Subject: Bare frame for a 10 inch FPV quadcopter

Hello,

We make FPV parts and sell them through hobby dealers. Our long-range customers want a bare quadcopter frame for 10 inch (254 mm) propellers, to which they add their own motors, electronics and battery. We expect to sell 3,000 a year. It is a cheap product, so cost weighs heavily.

Each rotor pulls up to 40 N. The craft flies at up to 2.5 kg, of which 1.6 kg is battery and action camera carried on top. The frame should weigh no more than 280 g. Neighbouring propellers must stay 5 mm apart, even at full thrust. Seen from above, the pilot's camera at the nose needs a 75 degree view clear of propellers. The bare frame ships in our 450 × 330 × 50 mm carton.

Motors are up to 38 mm across, with M3 threads on 16 to 19 mm circles, and need 7 mm free for the shaft end. They come with M3 × 6 screws and take at most 4 mm of thread. The flight stack is 22 mm tall, on a 30.5 or 20 mm square; its own M3 × 30 screws must keep 17 mm free for the boards. A 30 mm tall video transmitter and one more board each use a 30.5 mm (M3) or 20 mm (M2) square. The pilot's camera is 27 mm wide in its holders. The battery strap is 20 mm wide. Our action-camera mount has five 5 mm holes: pairs 53 and 61 mm apart, 27 mm between the pairs, and one on the middle line 4.5 mm ahead of the wider, rear pair.

These craft crash, often into wet grass. Damage at one motor should be cured by changing one part with hand tools, leaving the electronics wired.

Our maker is a small CNC shop for metal sheet, plate and bar. Its machines don't take carbon or glass laminate, and there is no money for moulds or press tools.

Regards

**Design reasoning**

## What the rotors and battery ask

Positions are in mm from the middle of the flight stack, with +y to the nose. The frame has no driven axis; it only holds four rotor axes in place.

- **Thrust:** 40 N upward at each motor.
- **Payload in a full-thrust climb:** 4 × 40 N × 1.6 / 2.5 = 102 N down on the top plate.
- **Propellers:** 254 mm discs that keep 5 mm apart while the frame bends.

## Placing four propellers round a camera

The motors stand at (±183, 119) and (±165, -143), all 218 from the stack. Front and rear motors are 262.4 apart, which leaves 8.4 mm between tips at rest. Propellers clear the body by at least 25 mm.

The front pair is wider for the camera's sake. With the lens on the line y = 105, the clear view is 84 degrees.

| Choice | Taken | Alternative | Why it loses |
|---|---|---|---|
| Motor places | Wider in front | Rectangle, 165 each side | View falls to 70 degrees |
| | | Rectangle, 183 each side | Rear reach grows from 218 to 232 |
| Arms | Four, bolted in | One cross-shaped plate | One bent arm scraps it all |
| Arm section | 6 mm, pocketed | 6 mm, solid | About 20 g more per arm |
| | | Solid, of equal mass | About 3.2 mm thick at mid-arm, with a quarter of the stiffness |
| Floor | Two overlapping half plates | One long plate over the arms | 25 mm at the tail; the transmitter needs 30 |
| | | One long plate under the arms | Two more standoffs of special length |

## Arms that are stiff but not solid

Fibre laminate would be lighter, but this shop doesn't cut it. Aluminium 7075-T6 is hardly stiffer than 6061-T6, but yields at about 500 MPa against 275, so an arm survives a harder blow before it stays bent.

Each arm is 6 mm thick and pocketed from below, under a 1 mm skin. Slanted ribs stiffen the open section against twisting. The arm stays solid under the side bar's screws.

The highest plain bending stress is about 140 mm from the motor: 40 N × 140 mm over a section modulus of 50 mm³ gives 110 MPa. The ribs' ends will see more, an estimated 155 MPa. With an average second moment of 175 mm⁴ over 175 mm, the motor rises about 6 mm and tilts about 3 degrees. That tilt moves a propeller 30 mm above the arm inward by 1.6 mm, so the side gap closes to between 6 and 6.5 mm.

The pockets make the arms handed. Dealers must stock four kinds of spare.

Under the motor the pad is 2.5 mm thick, so an M3 × 6 screw enters the motor by 3.5 mm. The pad's tip lies 24 mm from the axis, 5 mm beyond the largest motor, so it takes an end-on blow before the motor does.

## Clamping the roots

The nose plate lies on the four arm roots and the tail plate under them. Two M3 screws clamp each root, one into a standoff and one into a press nut in the nose plate. A flight-stack screw also passes through.

The root moment is 40 N × 182 mm = 7.3 N m. At 1.2 and 0.8 N m of torque, the screws clamp with about 2,000 and 1,330 N. At a friction of 0.3 that gives 1,000 N on each face. The faces are 6 mm apart, so friction carries 6 N m, and uneven pressure under the plates must carry the rest. The margin is thin: whether the pressure can carry its share, 1.3 N m, has to be worked out before release, and the joint needs a load test. If it falls short, each root needs more clamping force or a longer seat.

## Holding the propeller gap

A front arm's two root screws are 11.7 mm apart in 3.2 mm holes, so a loose arm can swing about a degree, or 3 mm at its motor. A side bar therefore joins the front and rear arms, with two screws at each end. Its 0.1 mm of play at a screw becomes under 0.2 mm at the motor.

A strut ties the bar's middle to the tail plate against side knocks. It climbs 4.5 mm between its two seats, so it is bent to that slope.

## Decks, boards and wires

Six bought 25 mm standoffs carry the top plate at the nose and stack. Two special ones of 33.3 mm rise from the lower tail plate, which gives the transmitter its height. The nose standoffs leave 30 mm for the camera.

The stack's M3 × 30 screws cross 10.6 mm of plates and arm, leaving 19.4 mm.

The battery strap lies between edge spurs. Taking the top plate as a beam between the middle standoffs, 62.5 mm apart, the worst section has 18 mm of metal between windows. There 1.17 N m gives 170 MPa. The plate is cut from the braces' 1.52 mm sheet; at 1.8 mm it would see 120 MPa but weigh 5 g more.

Motor wires run along the arms under ties. The struts' slots and the nose plate's notches hold more ties. Openings under the stack and in the top plate pass the leads. Aluminium conducts, so edges are broken and wires need sleeves where they cross them.

## Making 3,000 without tools

| Piece | Per frame | Material | Process |
|---|---|---|---|
| Front and rear arms, left and right | 4 | 7075-T6, 6 mm | Drilled, pocketed, routed |
| Nose plate, tail plate | 1 each | 7075-T6, 2.3 mm | Drilled, routed |
| Top plate | 1 | 7075-T6, 1.52 mm | Drilled, routed |
| Side bar | 2 | 7075-T6, 1.52 mm | Drilled, routed |
| Strut | 2 | 7075-T6, 1.52 mm | Laser-cut, drilled, bent |
| Standoff, 25 mm | 6 | 6061-T6 | Bought anodised |
| Tail standoff, 33.3 mm | 2 | 6061-T6 | Turned from drawn bar, tapped, anodised |
| M3 press nuts | 16 | Hardened stainless steel | Bought |
| M3 screws | 32 | Zinc-plated steel, class 8.8 or 10.9 | Bought |

Routing needs no die, and each arm or plate is finished in one set-up. Inside corners are at least 1.1 mm in radius, so a 2 mm cutter reaches them. All the aluminium is anodised, the 7075 parts before the nuts go in. The nuts are the hardened kind, because ordinary ones would not bite into this sheet.

## Built upside down, repaired from below

1. Press the nuts into the nose plate, bars and struts.
2. Set the standoffs and bars in a jig, then add the nose plate and struts.
3. Add the arms. Pins in the stack holes and motor shaft holes set their angle.
4. Add the tail plate and start every screw before tightening any. Tighten the roots first.
5. Turn the frame upright and screw on the top plate. The customer removes it to fit the electronics.

To change an arm, take out its motor's four screws, four frame screws and one stack screw. All come out from below, the stack screw once any nut on it above the floor is off. The arm slides out, and the boards stay on their other three screws.

## Check against the brief

| Target | Verdict |
|---|---|
| 40 N per rotor | Arm met: 110 MPa plain bending, 155 estimated at the ribs, against 500. Root joint to be worked out and tested |
| 1.6 kg on top | Met: 170 MPa in the top plate, against 500 |
| 280 g | **Missed: about 315 g** (arms 165, floors 63, top 26, braces 19, standoffs 10, screws and nuts 31) |
| 5 mm between propellers | 8.4 at rest, about 6 at full thrust; to be tested |
| 75 degree view | Met: 84 in plan |
| Carton | Met: 408 × 293 × 42 mm |
| Board heights, 22 and 30 mm | Met: 25 and 33.3 |
| Stack screws, 17 mm free | Met: 19.4 |
| Camera, 27 mm | Met: 30 |
| Motor, board, strap and mount patterns | Met |
| One-part repair | Met for a bent arm; a hard blow may bend the side bar too: crash tests must show whether the bar has to be stronger |
| Wet grass | To be tested: all the aluminium is anodised, and the screws are zinc-plated because blackened ones can rust, at a little more cost. They are of class 8.8 or 10.9, because plating can embrittle harder ones; plating alters friction, so the torques need checking |
| No moulds or press tools | Met; one assembly jig needed |
| Low cost | Not costed: the shop's price for the cut, bent and turned pieces, and the suppliers' for the bought ones, must be had before release |

The extra 35 g is the price of metal at this stiffness. To shed it before release, the arms must become slimmer between their ends, and the floors lighter beyond the roots but not where they clamp them; how far each can go has to be worked out, because the propeller gap will suffer and the root joint has nothing to spare. The model doesn't have these changes yet. Other weak spots are that a hard crash leaves an arm bent, and that nothing but screw clearance sets the arms' angle away from the jig.

design.py (build123d, millimetres) builds the pieces and their assembly, and ends with product, the parts list, where each made piece names the folder of its shop programs. Its other words: joins: how the copies of a body hold; order: each copy with the way it comes from, and how far; carries: the load of its use; yearly: how many are made in a year; spec: the ratings, loads, sizes and flows of such a product; tools: tool points with their payload.

FILE: design.py
"""10 inch: a bare FPV quadcopter frame kit. +y is the nose, the origin lies under the flight stack."""
import math

from build123d import *


# ---- Sheet
SHEET = "aluminium 7075-T6"
CARBON_LOOK = "#2e2c2a anodised aluminium"
ANODISE_UM = 10
ARM_T = 6
FLOOR_T = 2.3
TOP_T = 1.52
BRACE_T = 1.52
CORNER_R = 1.1  # least inside radius of the plates

# ---- Holes
M3, M3_PITCH, M3_CORE = 3, 0.5, 2.5
M3_CLEAR, M2_CLEAR = 3.2, 2.2
NUT_HOLE = 4.2  # seat of an M3 clinch nut, left sharp
BIG_PATTERN, SMALL_PATTERN = 30.5, 20  # standard squares of flight controllers and video transmitters

# ---- Plan of the right half. A point is (x, y); an edge is a run of circles (x, y, r) joined by tangents, a negative r being a hollow.
REACH = 218  # stack to motor: 254 mm propellers pass each other by 8 mm
FRONT_BEARING, REAR_BEARING = 33, -41  # where the motors lie, seen from the stack
FRONT_SWEEP, REAR_SWEEP = 31, -40.3  # the way that each arm runs
NOSE_POST, FRONT_POST, REAR_POST, TAIL_POST = (18, 105), (28, 29.5), (25.5, -33), (16, -93.5)
FRONT_BOLT, REAR_BOLT = (26, 18), (26, -19.5)
STRUT_BOLT = (29, -0.5)
BAR_MIDDLE, BAR_TOE = (119, -8), 4.4  # the bars close in toward the tail
POST_EAR_R, BOLT_EAR_R = 4, 5

# ---- Arms, measured from the motor axis, +x outward
MOTOR_CIRCLES = (16, 19)  # standard M3 bolt circles of 22 to 31 mm outrunners
SHAFT_HOLE = 7  # the standard 19 mm motor seat leaves 7 to 8 free for the shaft's end and its clip
PAD_LOBE_R, PAD_WAIST, PAD_WAIST_R = 4.3, 9.5, 8
TIP, TIP_R = 24, 4.5
TIP_WINDOW = [(11.3, 0, 1.3), (15.3, -3, 1.3), (19, 0, 2.2), (15.3, 3, 1.3)]
NECK_AT, NECK_W, NECK_R = -22.5, 11.8, 20
LUG_R, LUG_OUTER_R, LUG_INNER_R = 4, 5, 1.5  # lug under the side bar, and the hollows beside it
FRONT_LUG_W, REAR_LUG_W = 12.8, 14.6  # the arm's width there
FRONT_FLARE = (-128, -357.2, -350)  # the inner flank of a front arm sweeps out to its root on this circle
ROOT_AT, FRONT_ROOT_W, REAR_ROOT_W = -189, 19.4, 20.6
ROOT_OPENING = 10  # the front roots leave this triangle open under the stack, for wires
ROOT_PLAY = 0.3  # between neighbouring roots, each of which may be routed 0.1 proud
ROOT_HEEL, ROOT_CORNER_R = 14, 1

SKIN, POCKET_R = 1, 1.7  # over the pockets; in their corners
RIB, RIB_SLANT = 1, 45  # a zigzag of ribs keeps the open section stiff against twisting
OUTER_POCKETS, OUTER_POCKET_W = (-67, -11, 4), 9.6  # from x, to x, how many; the arm stays solid under the bar's screws
INNER_POCKETS, FRONT_POCKET_W, REAR_POCKET_W = (-168, -77, 5), 8.8, 10.4
ROOT_POCKET, ROOT_POCKET_AT = (21, 5.4), (-194.5, 5.3)
PAD_T, PAD_RIM = 2.5, 1.2  # under the motor: the recess takes the heads of its M3x6 screws

# ---- Nose plate and tail plate
BEAM_W = 33.5
BAY_EAR_R, BAY_BLEND_R, BAY_BLEND_RUN = 3.8, 3, 5.5
NOSE_BAY, TAIL_BAY = 68, -64  # middles of the two board bays
NOSE_WINDOW, NOSE_WINDOW_MIDDLE = (10.5, 8.5), 59
TAIL_WINDOW, TAIL_WINDOW_MIDDLE = (11.5, 9), -52.5
WINDOWS, WINDOW_PITCH, WINDOW_R = 5, 12, 2
NOSE_DIAMOND = [(0, 94, 2.4), (3.5, 98.5, 1.5), (0, 104.5, 1.5), (-3.5, 98.5, 1.5)]
TIE_NOTCH_X, TIE_NOTCH_YS, TIE_NOTCH_L, TIE_NOTCH_W = 14, (38.5, NOSE_BAY), 4.5, 2.2
STAR_TIP_R, STAR_WAIST, STAR_SIDE_R = 1.7, 9, 16  # window under the stack; its tips are the 20 mm square
LIGHTENING_HOLE, LIGHTENING_HOLE_AT = 5, 18
TAIL_EYE = 16  # opening of the tail plate under the stack
STRUT_EYE_R = 4.5
REAR_EARS = [(*REAR_POST, POST_EAR_R), (37.5, -27.5, -8), (*REAR_BOLT, BOLT_EAR_R)]  # both plates have these, over and under the roots
FRONT_EARS = [(*FRONT_BOLT, BOLT_EAR_R), (39, 23, -8), (*FRONT_POST, POST_EAR_R)]
NOSE_PLATE_HEEL, NOSE_PLATE_WAIST, NOSE_PLATE_NECK = (0, -52, -27), (40.5, -0.5, -17), (BEAM_W / 2 + 4.5, 36, -4.5)
NOSE_PLATE_TIP = [(BEAM_W / 2 + 10, 93, -10), (*NOSE_POST, POST_EAR_R), (9.5, 108.5, -4.5), (0, 105, 5.5)]
TAIL_PLATE_FORK = [(0, -95.5, -12), (*TAIL_POST, POST_EAR_R)]
TAIL_PLATE_NECK = (BEAM_W / 2 + 4, -40.5, -4)
STRUT_LUG = [(28.5, -9, -2.5), (*STRUT_BOLT, STRUT_EYE_R), (28.5, 7.5, -2.5)]
TAIL_PLATE_FRONT = (0, 65, -40)

# ---- Top plate
TOP_W, TOP_TAIL_W = 40, 32.5
MOUNT_FRONT, MOUNT_REAR, MOUNT_MIDDLE = (26.5, 87), (30.5, 60), (0, 64.5)  # holes for an action camera's holder
MOUNT_EAR_R, MOUNT_HOLE = 5, 5
STRAP_MIDDLE, STRAP_W, SPUR_H, SPUR_R = -2, 20, 2.5, 0.7  # seat of a 20 mm battery strap, between spurs
TOP_TAIL = [(0, -94, -11.7), (*TAIL_POST, POST_EAR_R), (TAIL_POST[0] + 0.5, -85, POST_EAR_R), (TOP_TAIL_W / 2 + 4, -77, -4),
            (TOP_TAIL_W / 2 + 8, -47, -8), (*REAR_POST, POST_EAR_R), (TOP_W / 2 + 7, -21.5, -7)]
TOP_NOSE = [(TOP_W / 2 + 7, 18, -7), (*FRONT_POST, POST_EAR_R), (TOP_W / 2 + CORNER_R, FRONT_POST[1] + POST_EAR_R + CORNER_R, -CORNER_R),
            (TOP_W / 2 + 4.5, 50.5, -4.5), (*MOUNT_REAR, MOUNT_EAR_R), (29.5, 73.5, -7.5), (*MOUNT_FRONT, MOUNT_EAR_R),
            (*NOSE_POST, POST_EAR_R), (14, 89, -6), (0, 87.5, -16)]
VENT_FIRST, VENT_PITCH, VENT_H, VENT_SLANT = 34.5, 19, 9, 40
WIDE_VENT, NARROW_VENT, VENTS_EACH = (4.5, 15.5), (3.5, 11.5), 3  # from x, to x
LONG_VENT = [(9.5, 56.5), (9.5, 40.5), (16, 35.5), (16, 52.5)]
EAR_VENT = [(5.5, 65.5), (8, 62), (13, 61), (17.5, 68.5), (9, 70)]
LEAD_WINDOW = [(-5, 57.5), (-5, 45.5), (0, 49.5), (5, 45.5), (5, 57.5)]

# ---- Braces
BAR_W, BAR_END_R, BAR_BOSS_R, BAR_BLEND_R = 9, 4.8, 6, 6
BAR_OUTER, BAR_INNER = 85, 77.5  # bolts, from the middle
STRUT_W, STRUT_BLEND_R = 7.5, 4
STRUT_SLOT, STRUT_SLOTS, STRUT_SLOT_FIRST, STRUT_SLOT_PITCH = (8, 3.5), 4, 22.5, 17.5
STRUT_RISE = ARM_T - BRACE_T  # from the tail plate's lug up to the bar
STRUT_BEND_AT, STRUT_BEND_R = 6.5, 6.5

# ---- Standoffs
POST_L, POST_D, POST_WAIST_D, POST_END_L, POST_TAPER_L = 25, 6, 4.6, 5.5, 1.5  # as sold
TAIL_POST_L, TAIL_POST_D = POST_L + FLOOR_T + ARM_T, 5.5  # no stock length, so it is turned
POST_CHAMFER = 0.3
TAP_DEPTH, CORE_DEPTH, DRILL_POINT = 8, 10, 118

# ---- Bought parts
HEAD_D, HEAD_H, HEAD_RIM, HEAD_TOP_D, KEY, KEY_DEPTH = 5.7, 1.65, 0.25, 2.6, 2, 1.1  # ISO 7380 M3
CAP_D, CAP_H, CAP_KEY, CAP_KEY_DEPTH = 5.5, 3, 2.5, 1.5  # ISO 4762 M3, under the arm roots
TIP_CHAMFER, RIM_CHAMFER = 0.35, 0.2
NUT_D, NUT_H, NUT_SHANK_L = 6.3, 1.5, 0.9  # M3 clinch nut, of the hardened stainless kind for sheet to 90 HRB

# ---- Heights of the undersides
Z_TAIL = CAP_H
Z_ARM = Z_TAIL + FLOOR_T
Z_NOSE = Z_ARM + ARM_T
Z_POST = Z_NOSE + FLOOR_T
Z_TOP = Z_POST + POST_L


def polar(length, angle, start=(0, 0)):
    return (start[0] + length * math.cos(math.radians(angle)), start[1] + length * math.sin(math.radians(angle)))


def both(*points):
    """Points of the right half, each followed by its twin on the left."""
    return [(side * x, y) for x, y in points for side in (1, -1)]


def square(size, y=0):
    return both((size / 2, y + size / 2), (size / 2, y - size / 2))


def on_bar(along):
    return polar(along, 90 - BAR_TOE, BAR_MIDDLE)


FRONT_MOTOR, REAR_MOTOR = polar(REACH, FRONT_BEARING), polar(REACH, REAR_BEARING)
BAR_STATIONS = (BAR_OUTER, BAR_INNER, 0, -BAR_INNER, -BAR_OUTER)
STRUT_L = math.dist(STRUT_BOLT, BAR_MIDDLE)
STRUT_ANGLE = math.degrees(math.atan2(BAR_MIDDLE[1] - STRUT_BOLT[1], BAR_MIDDLE[0] - STRUT_BOLT[0]))
STRUT_SLOPE = math.degrees(math.atan2(STRUT_RISE, STRUT_L - 2 * STRUT_BEND_AT))
ROOT_BOLTS = both(FRONT_BOLT, REAR_BOLT)
STACK_HOLES = square(BIG_PATTERN)  # open through both floors and the arms, for the M3x30 screws that come with the buyer's flight stack
MIDDLE_POSTS = both(FRONT_POST, REAR_POST)
BAR_BOLTS = both(*map(on_bar, BAR_STATIONS))
BAR_END_BOLTS = both(*[on_bar(along) for along in BAR_STATIONS if along])


def outline(circles):
    """The face inside a run of circles (x, y, r) and their tangents, anticlockwise; a negative r is a hollow."""
    count = len(circles)
    headings = []
    for (x0, y0, r0), (x1, y1, r1) in zip(circles, circles[1:] + circles[:1]):
        headings.append(math.degrees(math.atan2(y1 - y0, x1 - x0) + math.asin((r0 - r1) / math.hypot(x1 - x0, y1 - y0))))
    with BuildSketch() as face:
        with BuildLine():
            for k, (x, y, r) in enumerate(circles):
                arrive, leave = headings[k - 1], headings[k]
                turn = (leave - arrive) % 360 - (360 if r < 0 else 0)
                ThreePointArc(*[polar(r, arrive - 90 + turn * part, (x, y)) for part in (0, 0.5, 1)])
                following = circles[(k + 1) % count]
                Line(polar(r, leave - 90, (x, y)), polar(following[2], leave - 90, following[:2]))
        make_face()
    return face.sketch


def symmetric(right_half):
    """The outline of a plate from the circles of its right half, tail to nose."""
    return outline(right_half + [(-x, y, r) for x, y, r in reversed(right_half) if x])


def vent_pair(corners):
    """A window with rounded corners, and its twin across the middle line."""
    with BuildSketch() as pair:
        Polygon(*corners, align=None)
        fillet(pair.vertices(), CORNER_R)
        mirror(about=Plane.YZ)
    return pair.sketch


def bay_ear(y):
    """The swelling of a floor plate's edge round a board screw."""
    hollow = BEAM_W / 2 + BAY_BLEND_R
    return [(hollow, y - BAY_BLEND_RUN, -BAY_BLEND_R), (BIG_PATTERN / 2, y, BAY_EAR_R), (hollow, y + BAY_BLEND_RUN, -BAY_BLEND_R)]


def pocket_row(start, end, count, width):
    """Pockets along x, parted by ribs that lean each way in turn."""
    lean, half_rib = width / 2 / math.tan(math.radians(RIB_SLANT)), RIB / 2 / math.sin(math.radians(RIB_SLANT))
    ribs = [(start + k * (end - start) / count, lean * (-1) ** k, half_rib) for k in range(1, count)]
    walls = [(start, 0, 0), *ribs, (end, 0, 0)]
    with BuildSketch() as row:
        for (x0, lean0, gap0), (x1, lean1, gap1) in zip(walls, walls[1:]):
            Polygon((x0 + gap0 - lean0, -width / 2), (x1 - gap1 - lean1, -width / 2), (x1 - gap1 + lean1, width / 2), (x0 + gap0 + lean0, width / 2), align=None)
        fillet(row.vertices(), POCKET_R)
    return row.sketch


def arm(motor, sweep, post, bolt, lug_w, root_w, pocket_w, flare=()):
    """A right arm, built round its motor axis. It is laid out as a front arm, with its lug at -y; a rear arm is the other hand."""
    hand = math.copysign(1, sweep)

    def local(x, y):
        u, v = polar(math.dist((x, y), motor), math.degrees(math.atan2(y - motor[1], x - motor[0])) - sweep)
        return (u, hand * v)

    # motor pad
    lobe = polar(MOTOR_CIRCLES[1] / 2, 45)[0]
    pad = [(lobe, lobe, PAD_LOBE_R), (0, PAD_WAIST + PAD_WAIST_R, -PAD_WAIST_R), (-lobe, lobe, PAD_LOBE_R), (NECK_AT, NECK_W / 2 + NECK_R, -NECK_R)]
    # root: it faces its twin along x = 0 and its neighbour along y = 0; two screws clamp it, and a stack screw passes through it
    butt, opening = ROOT_PLAY / 2 + ROOT_CORNER_R, ROOT_OPENING + ROOT_CORNER_R / 2
    edge = polar(root_w / 2 - ROOT_CORNER_R, sweep + 90 * hand, polar(ROOT_AT, sweep, motor))
    shoulder = hand * (edge[1] - (edge[0] - butt) * math.tan(math.radians(sweep)))
    toe = [(butt, opening), (opening, butt)] if hand > 0 else [(butt, butt)]
    root = [(*local(x, hand * y), ROOT_CORNER_R) for x, y in [(butt, shoulder), *toe, (ROOT_HEEL - ROOT_CORNER_R, butt)]]
    # lug: its outer edge follows the side bar
    outer_bolt, inner_bolt = (local(*on_bar(hand * along)) for along in (BAR_OUTER, BAR_INNER))
    slant = math.atan2(outer_bolt[1] - inner_bolt[1], outer_bolt[0] - inner_bolt[0])
    outer_y, inner_y = (-lug_w / 2 - r for r in (LUG_OUTER_R, LUG_INNER_R))
    outer_x = inner_bolt[0] + (LUG_R + LUG_OUTER_R) / math.sin(slant) + (outer_y - inner_bolt[1]) / math.tan(slant)
    inner_x = inner_bolt[0] - LUG_R - LUG_INNER_R
    lug = [(inner_x, inner_y, -LUG_INNER_R), (*inner_bolt, LUG_R), (outer_x, outer_y, -LUG_OUTER_R)]

    circles = [(TIP - TIP_R, 0, TIP_R), *pad, *root, *flare, *lug, *[(x, -y, r) for x, y, r in reversed(pad)]]
    bolts = [local(*post), local(*bolt), outer_bolt, inner_bolt, *[local(size / 2, hand * size / 2) for size in (BIG_PATTERN, SMALL_PATTERN)]]
    recess = []
    for angle in range(0, 360, 90):
        recess += [(*polar(PAD_WAIST + PAD_WAIST_R, angle), -PAD_WAIST_R - PAD_RIM), (*polar(MOTOR_CIRCLES[1] / 2, angle + 45), PAD_LOBE_R - PAD_RIM)]
    with BuildPart() as part:
        with BuildSketch():
            add(outline(circles if hand > 0 else [(x, -y, r) for x, y, r in reversed(circles)]))
            add(outline(TIP_WINDOW), mode=Mode.SUBTRACT)
            with PolarLocations(sum(MOTOR_CIRCLES) / 4, 4, start_angle=45):
                SlotCenterToCenter((MOTOR_CIRCLES[1] - MOTOR_CIRCLES[0]) / 2, M3_CLEAR, mode=Mode.SUBTRACT)
        extrude(amount=ARM_T)
        Hole(SHAFT_HOLE / 2)
        with Locations(*[(x, hand * y) for x, y in bolts]):
            Hole(M3_CLEAR / 2)
        # underside
        with BuildSketch():
            add(pocket_row(*OUTER_POCKETS, OUTER_POCKET_W))
            add(pocket_row(*INNER_POCKETS, pocket_w))
            with Locations((ROOT_POCKET_AT[0], hand * ROOT_POCKET_AT[1])):
                RectangleRounded(*ROOT_POCKET, POCKET_R)
        extrude(amount=ARM_T - SKIN, mode=Mode.SUBTRACT)
        extrude(outline(recess), amount=ARM_T - PAD_T, mode=Mode.SUBTRACT)
    return part.part


def sharp_corners(face):
    """The vertices at which a face's outer edge breaks."""
    wire = face.outer_wire()
    corners = []
    for vertex in wire.vertices():
        ways = [edge.tangent_at(end) for edge in wire.edges() for end in (0, 1) if (edge @ end - Vector(vertex)).length < 1e-4]
        if ways[0].cross(ways[1]).length > 0.01:
            corners.append(vertex)
    return corners


def make_front_arm():
    return arm(FRONT_MOTOR, FRONT_SWEEP, FRONT_POST, FRONT_BOLT, FRONT_LUG_W, FRONT_ROOT_W, FRONT_POCKET_W, [FRONT_FLARE])


def make_rear_arm():
    return arm(REAR_MOTOR, REAR_SWEEP, REAR_POST, REAR_BOLT, REAR_LUG_W, REAR_ROOT_W, REAR_POCKET_W)


def make_left_front_arm():
    return mirror(make_front_arm(), about=Plane.XZ)


def make_left_rear_arm():
    return mirror(make_rear_arm(), about=Plane.XZ)


def make_nose_plate():
    with BuildPart() as part:
        with BuildSketch():
            add(symmetric([NOSE_PLATE_HEEL, *REAR_EARS, NOSE_PLATE_WAIST, *FRONT_EARS, NOSE_PLATE_NECK,
                           *bay_ear(NOSE_BAY - BIG_PATTERN / 2), *bay_ear(NOSE_BAY + BIG_PATTERN / 2), *NOSE_PLATE_TIP]))
            add(outline(NOSE_DIAMOND), mode=Mode.SUBTRACT)
            with Locations((0, NOSE_WINDOW_MIDDLE)), GridLocations(0, WINDOW_PITCH, 1, WINDOWS):
                RectangleRounded(*NOSE_WINDOW, WINDOW_R, mode=Mode.SUBTRACT)
            star = []
            for angle in range(0, 360, 90):
                star += [(*polar(STAR_WAIST + STAR_SIDE_R, angle), -STAR_SIDE_R), (*polar(SMALL_PATTERN / math.sqrt(2), angle + 45), STAR_TIP_R)]
            add(outline(star), mode=Mode.SUBTRACT)
            # notches that keep a cable tie
            with Locations(*both(*[(TIE_NOTCH_X, y) for y in TIE_NOTCH_YS])):
                SlotOverall(TIE_NOTCH_L, TIE_NOTCH_W, rotation=90, mode=Mode.SUBTRACT)
            with Locations(*both(*[(TIE_NOTCH_X + TIE_NOTCH_L / 2, y) for y in TIE_NOTCH_YS])):
                Rectangle(TIE_NOTCH_L, TIE_NOTCH_W, mode=Mode.SUBTRACT)
        extrude(amount=FLOOR_T)
        with Locations(*ROOT_BOLTS):
            Hole(NUT_HOLE / 2)
        with Locations(*STACK_HOLES, *MIDDLE_POSTS, *both(NOSE_POST), *square(BIG_PATTERN, NOSE_BAY)):
            Hole(M3_CLEAR / 2)
        with Locations(*square(SMALL_PATTERN, NOSE_BAY)):
            Hole(M2_CLEAR / 2)
        with PolarLocations(LIGHTENING_HOLE_AT, 4):
            Hole(LIGHTENING_HOLE / 2)
    return part.part


def make_tail_plate():
    with BuildPart() as part:
        with BuildSketch():
            add(symmetric([*TAIL_PLATE_FORK, *bay_ear(TAIL_BAY - BIG_PATTERN / 2), *bay_ear(TAIL_BAY + BIG_PATTERN / 2)[:2],
                           TAIL_PLATE_NECK, *REAR_EARS, *STRUT_LUG, *FRONT_EARS, TAIL_PLATE_FRONT]))
            with Locations((0, TAIL_WINDOW_MIDDLE)), GridLocations(0, WINDOW_PITCH, 1, WINDOWS):
                RectangleRounded(*TAIL_WINDOW, WINDOW_R, mode=Mode.SUBTRACT)
        extrude(amount=FLOOR_T)
        Hole(TAIL_EYE / 2)
        with Locations(*ROOT_BOLTS, *STACK_HOLES, *MIDDLE_POSTS, *both(TAIL_POST, STRUT_BOLT), *square(SMALL_PATTERN), *square(BIG_PATTERN, TAIL_BAY)):
            Hole(M3_CLEAR / 2)
        with Locations(*square(SMALL_PATTERN, TAIL_BAY)):
            Hole(M2_CLEAR / 2)
    return part.part


def make_top_plate():
    spur_x, seat_x = TOP_W / 2 + SPUR_H - SPUR_R, TOP_W / 2 + CORNER_R
    rear, front = STRAP_MIDDLE - STRAP_W / 2, STRAP_MIDDLE + STRAP_W / 2
    strap_seat = [(spur_x, rear - SPUR_H, SPUR_R), (seat_x, rear, -CORNER_R), (seat_x, front, -CORNER_R), (spur_x, front + SPUR_H, SPUR_R)]
    with BuildPart() as part:
        with BuildSketch():
            add(symmetric([*TOP_TAIL, *strap_seat, *TOP_NOSE]))
            for row in range(2 * VENTS_EACH):
                inner, outer = WIDE_VENT if row < VENTS_EACH else NARROW_VENT
                top = VENT_FIRST - row * VENT_PITCH
                drop = (outer - inner) * math.tan(math.radians(VENT_SLANT))
                add(vent_pair([(inner, top), (inner, top - VENT_H), (outer, top - drop - VENT_H), (outer, top - drop)]), mode=Mode.SUBTRACT)
            for corners in (LONG_VENT, EAR_VENT, LEAD_WINDOW):
                add(vent_pair(corners), mode=Mode.SUBTRACT)
        extrude(amount=TOP_T)
        with Locations(*MIDDLE_POSTS, *both(NOSE_POST, TAIL_POST)):
            Hole(M3_CLEAR / 2)
        with Locations(*both(MOUNT_FRONT, MOUNT_REAR), MOUNT_MIDDLE):
            Hole(MOUNT_HOLE / 2)
    return part.part


def make_side_bar():
    with BuildPart() as part:
        with BuildSketch() as plan:
            Rectangle(2 * BAR_INNER, BAR_W)
            Circle(BAR_BOSS_R)
            with GridLocations(BAR_OUTER + BAR_INNER, 0, 2, 1):
                SlotCenterToCenter(BAR_OUTER - BAR_INNER, 2 * BAR_END_R)
            fillet(sharp_corners(plan.face()), BAR_BLEND_R)
        extrude(amount=BRACE_T)
        with Locations(*[(along, 0) for along in BAR_STATIONS]):
            Hole(NUT_HOLE / 2)
    return part.part


def strut_plan(length):
    """A strut seen from above. Either eye takes the nut, so that it fits either way round; the other gives the bar's screw play."""
    ends = [(0, 0), (length, 0)]
    with BuildSketch() as plan:
        Rectangle(length, STRUT_W, align=(Align.MIN, Align.CENTER))
        with Locations(*ends):
            Circle(STRUT_EYE_R)
        fillet(sharp_corners(plan.face()), STRUT_BLEND_R)
        with Locations(*[(STRUT_SLOT_FIRST + k * STRUT_SLOT_PITCH, 0) for k in range(STRUT_SLOTS)]):
            SlotOverall(*STRUT_SLOT, mode=Mode.SUBTRACT)
        with Locations(*ends):
            Circle(NUT_HOLE / 2, mode=Mode.SUBTRACT)
    return plan.sketch


def make_strut():
    low, high, past = BRACE_T / 2, BRACE_T / 2 + STRUT_RISE, 2 * STRUT_EYE_R
    with BuildPart() as part:
        with BuildSketch(Plane.XZ):
            with BuildLine():
                FilletPolyline((-past, low), (STRUT_BEND_AT, low), (STRUT_L - STRUT_BEND_AT, high), (STRUT_L + past, high), radius=STRUT_BEND_R + BRACE_T / 2)
                offset(amount=BRACE_T / 2)
            make_face()
        extrude(amount=past, both=True)
        extrude(strut_plan(STRUT_L), amount=2 * ARM_T, both=True, mode=Mode.INTERSECT)
    return part.part


def standoff(length, skin):
    """A round post tapped M3 at both ends. skin: (radius, z) from its foot to its middle."""
    point = M3_CORE / 2 / math.tan(math.radians(DRILL_POINT / 2))
    end_r = skin[0][0]
    half = [(0, CORE_DEPTH + point), (M3_CORE / 2, CORE_DEPTH), (M3_CORE / 2, TAP_DEPTH), (M3 / 2, TAP_DEPTH),
            (M3 / 2, POST_CHAMFER), (M3 / 2 + POST_CHAMFER, 0), (end_r - POST_CHAMFER, 0), (end_r, POST_CHAMFER), *skin[1:]]
    with BuildPart() as part:
        with BuildSketch(Plane.XZ):
            Polygon(*half, *[(r, length - z) for r, z in reversed(half)], align=None)
        revolve(axis=Axis.Z)
    return part.part


def make_standoff():
    # waisted; the knurl of its two collars is drawn plain
    return standoff(POST_L, [(POST_D / 2, 0), (POST_D / 2, POST_END_L), (POST_WAIST_D / 2, POST_END_L + POST_TAPER_L)])


def make_tail_standoff():
    return standoff(TAIL_POST_L, [(TAIL_POST_D / 2, 0)])


def screw(length, head, key, key_depth):
    """An M3 screw. head: the solid that stands on its shank."""
    with BuildPart() as part:
        Cylinder(M3 / 2, length, align=(Align.CENTER, Align.CENTER, Align.MAX))
        chamfer(part.edges().sort_by(Axis.Z)[0], TIP_CHAMFER)
        add(head)
        with BuildSketch(part.faces().sort_by(Axis.Z)[-1]):
            RegularPolygon(key / 2, 6, major_radius=False)
        extrude(amount=-key_depth, mode=Mode.SUBTRACT)
    return part.part


def make_button_screw(length):
    with BuildPart() as head:
        with BuildSketch(Plane.XZ):
            with BuildLine():
                Polyline((HEAD_TOP_D / 2, HEAD_H), (0, HEAD_H), (0, 0), (HEAD_D / 2, 0), (HEAD_D / 2, HEAD_RIM))
                RadiusArc((HEAD_D / 2, HEAD_RIM), (HEAD_TOP_D / 2, HEAD_H), -M3)
            make_face()
        revolve(axis=Axis.Z)
    return screw(length, head.part, KEY, KEY_DEPTH)


def make_cap_screw(length):
    with BuildPart() as head:
        Cylinder(CAP_D / 2, CAP_H, align=(Align.CENTER, Align.CENTER, Align.MIN))
        chamfer(head.edges().sort_by(Axis.Z)[-1], RIM_CHAMFER)
    return screw(length, head.part, CAP_KEY, CAP_KEY_DEPTH)


def make_press_nut():
    with BuildPart() as part:
        Cylinder(NUT_D / 2, NUT_H, align=(Align.CENTER, Align.CENTER, Align.MIN))
        Cylinder(NUT_HOLE / 2, NUT_SHANK_L, align=(Align.CENTER, Align.CENTER, Align.MAX))
        Hole(M3 / 2)
    return part.part


def from_below(point, z):
    return Location((*point, z), (180, 0, 0))


def right_arm(motor, sweep):
    return Location((*motor, Z_ARM), (0, 0, sweep))


def left_arm(motor, sweep):
    return Location((-motor[0], motor[1], Z_ARM), (0, 0, 180 - sweep))


if __name__ == "__main__":
    front_arm, rear_arm = make_front_arm(), make_rear_arm()
    left_front_arm, left_rear_arm = make_left_front_arm(), make_left_rear_arm()
    nose_plate, tail_plate, top_plate = make_nose_plate(), make_tail_plate(), make_top_plate()
    side_bar, strut = make_side_bar(), make_strut()
    post, tail_post = make_standoff(), make_tail_standoff()
    press_nut = make_press_nut()
    screw_6, screw_8, screw_10 = make_button_screw(6), make_button_screw(8), make_button_screw(10)
    screw_12, screw_16 = make_cap_screw(12), make_cap_screw(16)
    assembly = Compound(children=[
        Location((0, 0, Z_TAIL)) * tail_plate,  # Tail plate-1
        right_arm(FRONT_MOTOR, FRONT_SWEEP) * front_arm,  # Front arm-1
        left_arm(FRONT_MOTOR, FRONT_SWEEP) * left_front_arm,  # Left front arm-1
        right_arm(REAR_MOTOR, REAR_SWEEP) * rear_arm,  # Rear arm-1
        left_arm(REAR_MOTOR, REAR_SWEEP) * left_rear_arm,  # Left rear arm-1
        Location((0, 0, Z_NOSE)) * nose_plate,  # Nose plate-1
        Location((0, 0, Z_TOP)) * top_plate,  # Top plate-1
        Location((*BAR_MIDDLE, Z_NOSE), (0, 0, 90 - BAR_TOE)) * side_bar,  # Side bar-1
        Location((-BAR_MIDDLE[0], BAR_MIDDLE[1], Z_NOSE), (0, 0, 90 + BAR_TOE)) * side_bar,  # Side bar-2
        Location((*BAR_MIDDLE, Z_NOSE), (0, 180, -STRUT_ANGLE)) * strut,  # Strut-1
        Location((-STRUT_BOLT[0], STRUT_BOLT[1], Z_ARM), (0, 0, 180 - STRUT_ANGLE)) * strut,  # Strut-2
        *[Location((*at, Z_POST)) * post for at in MIDDLE_POSTS + both(NOSE_POST)],  # Standoff
        *[Location((*at, Z_ARM)) * tail_post for at in both(TAIL_POST)],  # Tail standoff
        *[Location((*at, Z_POST)) * press_nut for at in ROOT_BOLTS],  # Press nut
        *[Location((*at, Z_NOSE + BRACE_T)) * press_nut for at in BAR_BOLTS],  # Press nut
        *[Location((*at, Z_ARM + BRACE_T)) * press_nut for at in both(STRUT_BOLT)],  # Press nut
        *[from_below(at, Z_TAIL) * screw_12 for at in ROOT_BOLTS],  # Root screw
        *[from_below(at, Z_TAIL) * screw_16 for at in MIDDLE_POSTS],  # Standoff screw
        *[from_below(at, Z_ARM) * screw_10 for at in BAR_END_BOLTS],  # Bar screw
        *[from_below(at, Z_TAIL) * screw_6 for at in both(STRUT_BOLT)],  # Strut screw
        *[from_below(at, Z_NOSE - BRACE_T) * screw_6 for at in both(BAR_MIDDLE)],  # Strut screw
        *[from_below(at, Z_TAIL) * screw_8 for at in both(TAIL_POST)],  # Plate screw
        *[from_below(at, Z_NOSE) * screw_8 for at in both(NOSE_POST)],  # Plate screw
        *[Location((*at, Z_TOP + TOP_T)) * screw_8 for at in MIDDLE_POSTS + both(NOSE_POST, TAIL_POST)],  # Plate screw
    ])


def copies(name, first, last, step=1):
    return [f"{name}-{n}" for n in range(first, last + 1, step)]


def from_sheet(folder):
    return {"folder": folder, "material": SHEET, "finish": CARBON_LOOK}


UP, DOWN = [0, 0, 1], [0, 0, -1]
THRUST = 40  # newtons from one rotor at full power
FLYING_KG, PAYLOAD_KG = 2.5, 1.6  # the whole craft; battery and action camera on the top plate
ARMS = ["Front arm-1", "Left front arm-1", "Rear arm-1", "Left rear arm-1"]
PRESSED = {
    "Nose plate-1": copies("Press nut", 1, 4),
    "Side bar-1": copies("Press nut", 5, 13, 2),
    "Side bar-2": copies("Press nut", 6, 14, 2),
    "Strut-1": ["Press nut-15"],
    "Strut-2": ["Press nut-16"],
}
FITTED = {plate: plate.lower().replace("-", " ") + " fitted" for plate in PRESSED}

product = {
    "name": "10 inch FPV quadcopter frame",
    "yearly": 3000,
    "pieces": {
        "Front arm": from_sheet("front_arm"),
        "Rear arm": from_sheet("rear_arm"),
        "Left front arm": from_sheet("left_front_arm"),
        "Left rear arm": from_sheet("left_rear_arm"),
        "Nose plate": from_sheet("nose_plate"),
        "Tail plate": from_sheet("tail_plate"),
        "Top plate": from_sheet("top_plate"),
        "Side bar": from_sheet("side_bar"),
        "Strut": from_sheet("strut"),
        "Standoff": {"bought": "knurled waisted aluminium standoff M3 x 25, female-female, outside 6", "material": "aluminium 6061-T6", "finish": CARBON_LOOK, "grams": 1.1,
                     "threads": [{"male": False, "d": M3, "pitch": M3_PITCH, "from": [0, 0, mouth], "to": [0, 0, end]} for mouth, end in ((0, TAP_DEPTH), (POST_L, POST_L - TAP_DEPTH))]},
        "Tail standoff": {"folder": "tail_standoff", "material": "aluminium 6061-T6", "finish": CARBON_LOOK},
        "Press nut": {"bought": "CLINCH M3", "finish": "stainless steel"},
        "Strut screw": {"bought": "ISO7380 M3x6", "finish": "zinc-plated steel"},
        "Plate screw": {"bought": "ISO7380 M3x8", "finish": "zinc-plated steel"},
        "Bar screw": {"bought": "ISO7380 M3x10", "finish": "zinc-plated steel"},
        "Root screw": {"bought": "ISO4762 M3x12", "finish": "zinc-plated steel"},
        "Standoff screw": {"bought": "ISO4762 M3x16", "finish": "zinc-plated steel"},
    },
    # Screws take removable thread locker, which is not listed as a join
    "joins": [[part, plate, "press"] for plate, parts in PRESSED.items() for part in parts],
    "order": [
        *[{"group": FITTED[plate], "steps": [{"put": [plate]}, {"put": parts, "from": UP, "travel": 10}]} for plate, parts in PRESSED.items()],
        # Upside down on a jig plate, so that each piece is laid on, and each screw driven, from above. Collets hold the standoffs, and nests the braces.
        # Four pins in the stack holes locate both floors and the arms' roots; a shouldered pin in each motor's shaft hole carries and clocks its arm.
        {"put": copies("Standoff", 1, 6) + copies("Tail standoff", 1, 2) + ["@" + FITTED[name] for name in copies("Side bar", 1, 2)]},
        {"put": ["@" + FITTED["Nose plate-1"]], "from": DOWN, "travel": 20},
        *[{"put": ["@" + FITTED[name]], "from": DOWN, "travel": 20} for name in copies("Strut", 1, 2)],
        *[{"put": [name], "from": DOWN, "travel": 20} for name in ARMS],
        {"put": ["Tail plate-1"], "from": DOWN, "travel": 20},
        # The braces' screws go in while the roots are still free, and all stay a turn slack until the last has started.
        {"put": copies("Bar screw", 1, 8), "from": DOWN, "travel": 20},
        {"put": copies("Strut screw", 1, 4), "from": DOWN, "travel": 15},
        {"put": copies("Root screw", 1, 4), "from": DOWN, "travel": 25},
        {"put": copies("Standoff screw", 1, 4), "from": DOWN, "travel": 25},
        {"put": copies("Plate screw", 1, 4), "from": DOWN, "travel": 25},
        # Tightened on the jig, roots first: 1.2 N m in the nuts, 0.8 in the standoffs. Then the frame is lifted off and turned upright.
        {"put": ["Top plate-1"], "from": UP, "travel": 20},
        {"put": copies("Plate screw", 5, 12), "from": UP, "travel": 15},
    ],
    "tools": [{"on": "Top plate-1", "at": [0, STRAP_MIDDLE, Z_TOP + TOP_T], "payload_kg": PAYLOAD_KG}],
    "carries": [{"on": ["Top plate-1"], "newtons": round(4 * THRUST * PAYLOAD_KG / FLYING_KG)}],  # the payload in a climb at full thrust
    "spec": {
        "grams": 280,
        "mates": [["Nose plate-1", f"holes {BIG_PATTERN}"], ["Tail plate-1", f"holes {BIG_PATTERN}"], ["Tail plate-1", f"holes {SMALL_PATTERN}"]],
        "loads": [{"on": name, "newtons": THRUST, "way": UP, "at": [*at, Z_NOSE]} for name, at in zip(ARMS, both(FRONT_MOTOR, REAR_MOTOR))],
    },
}
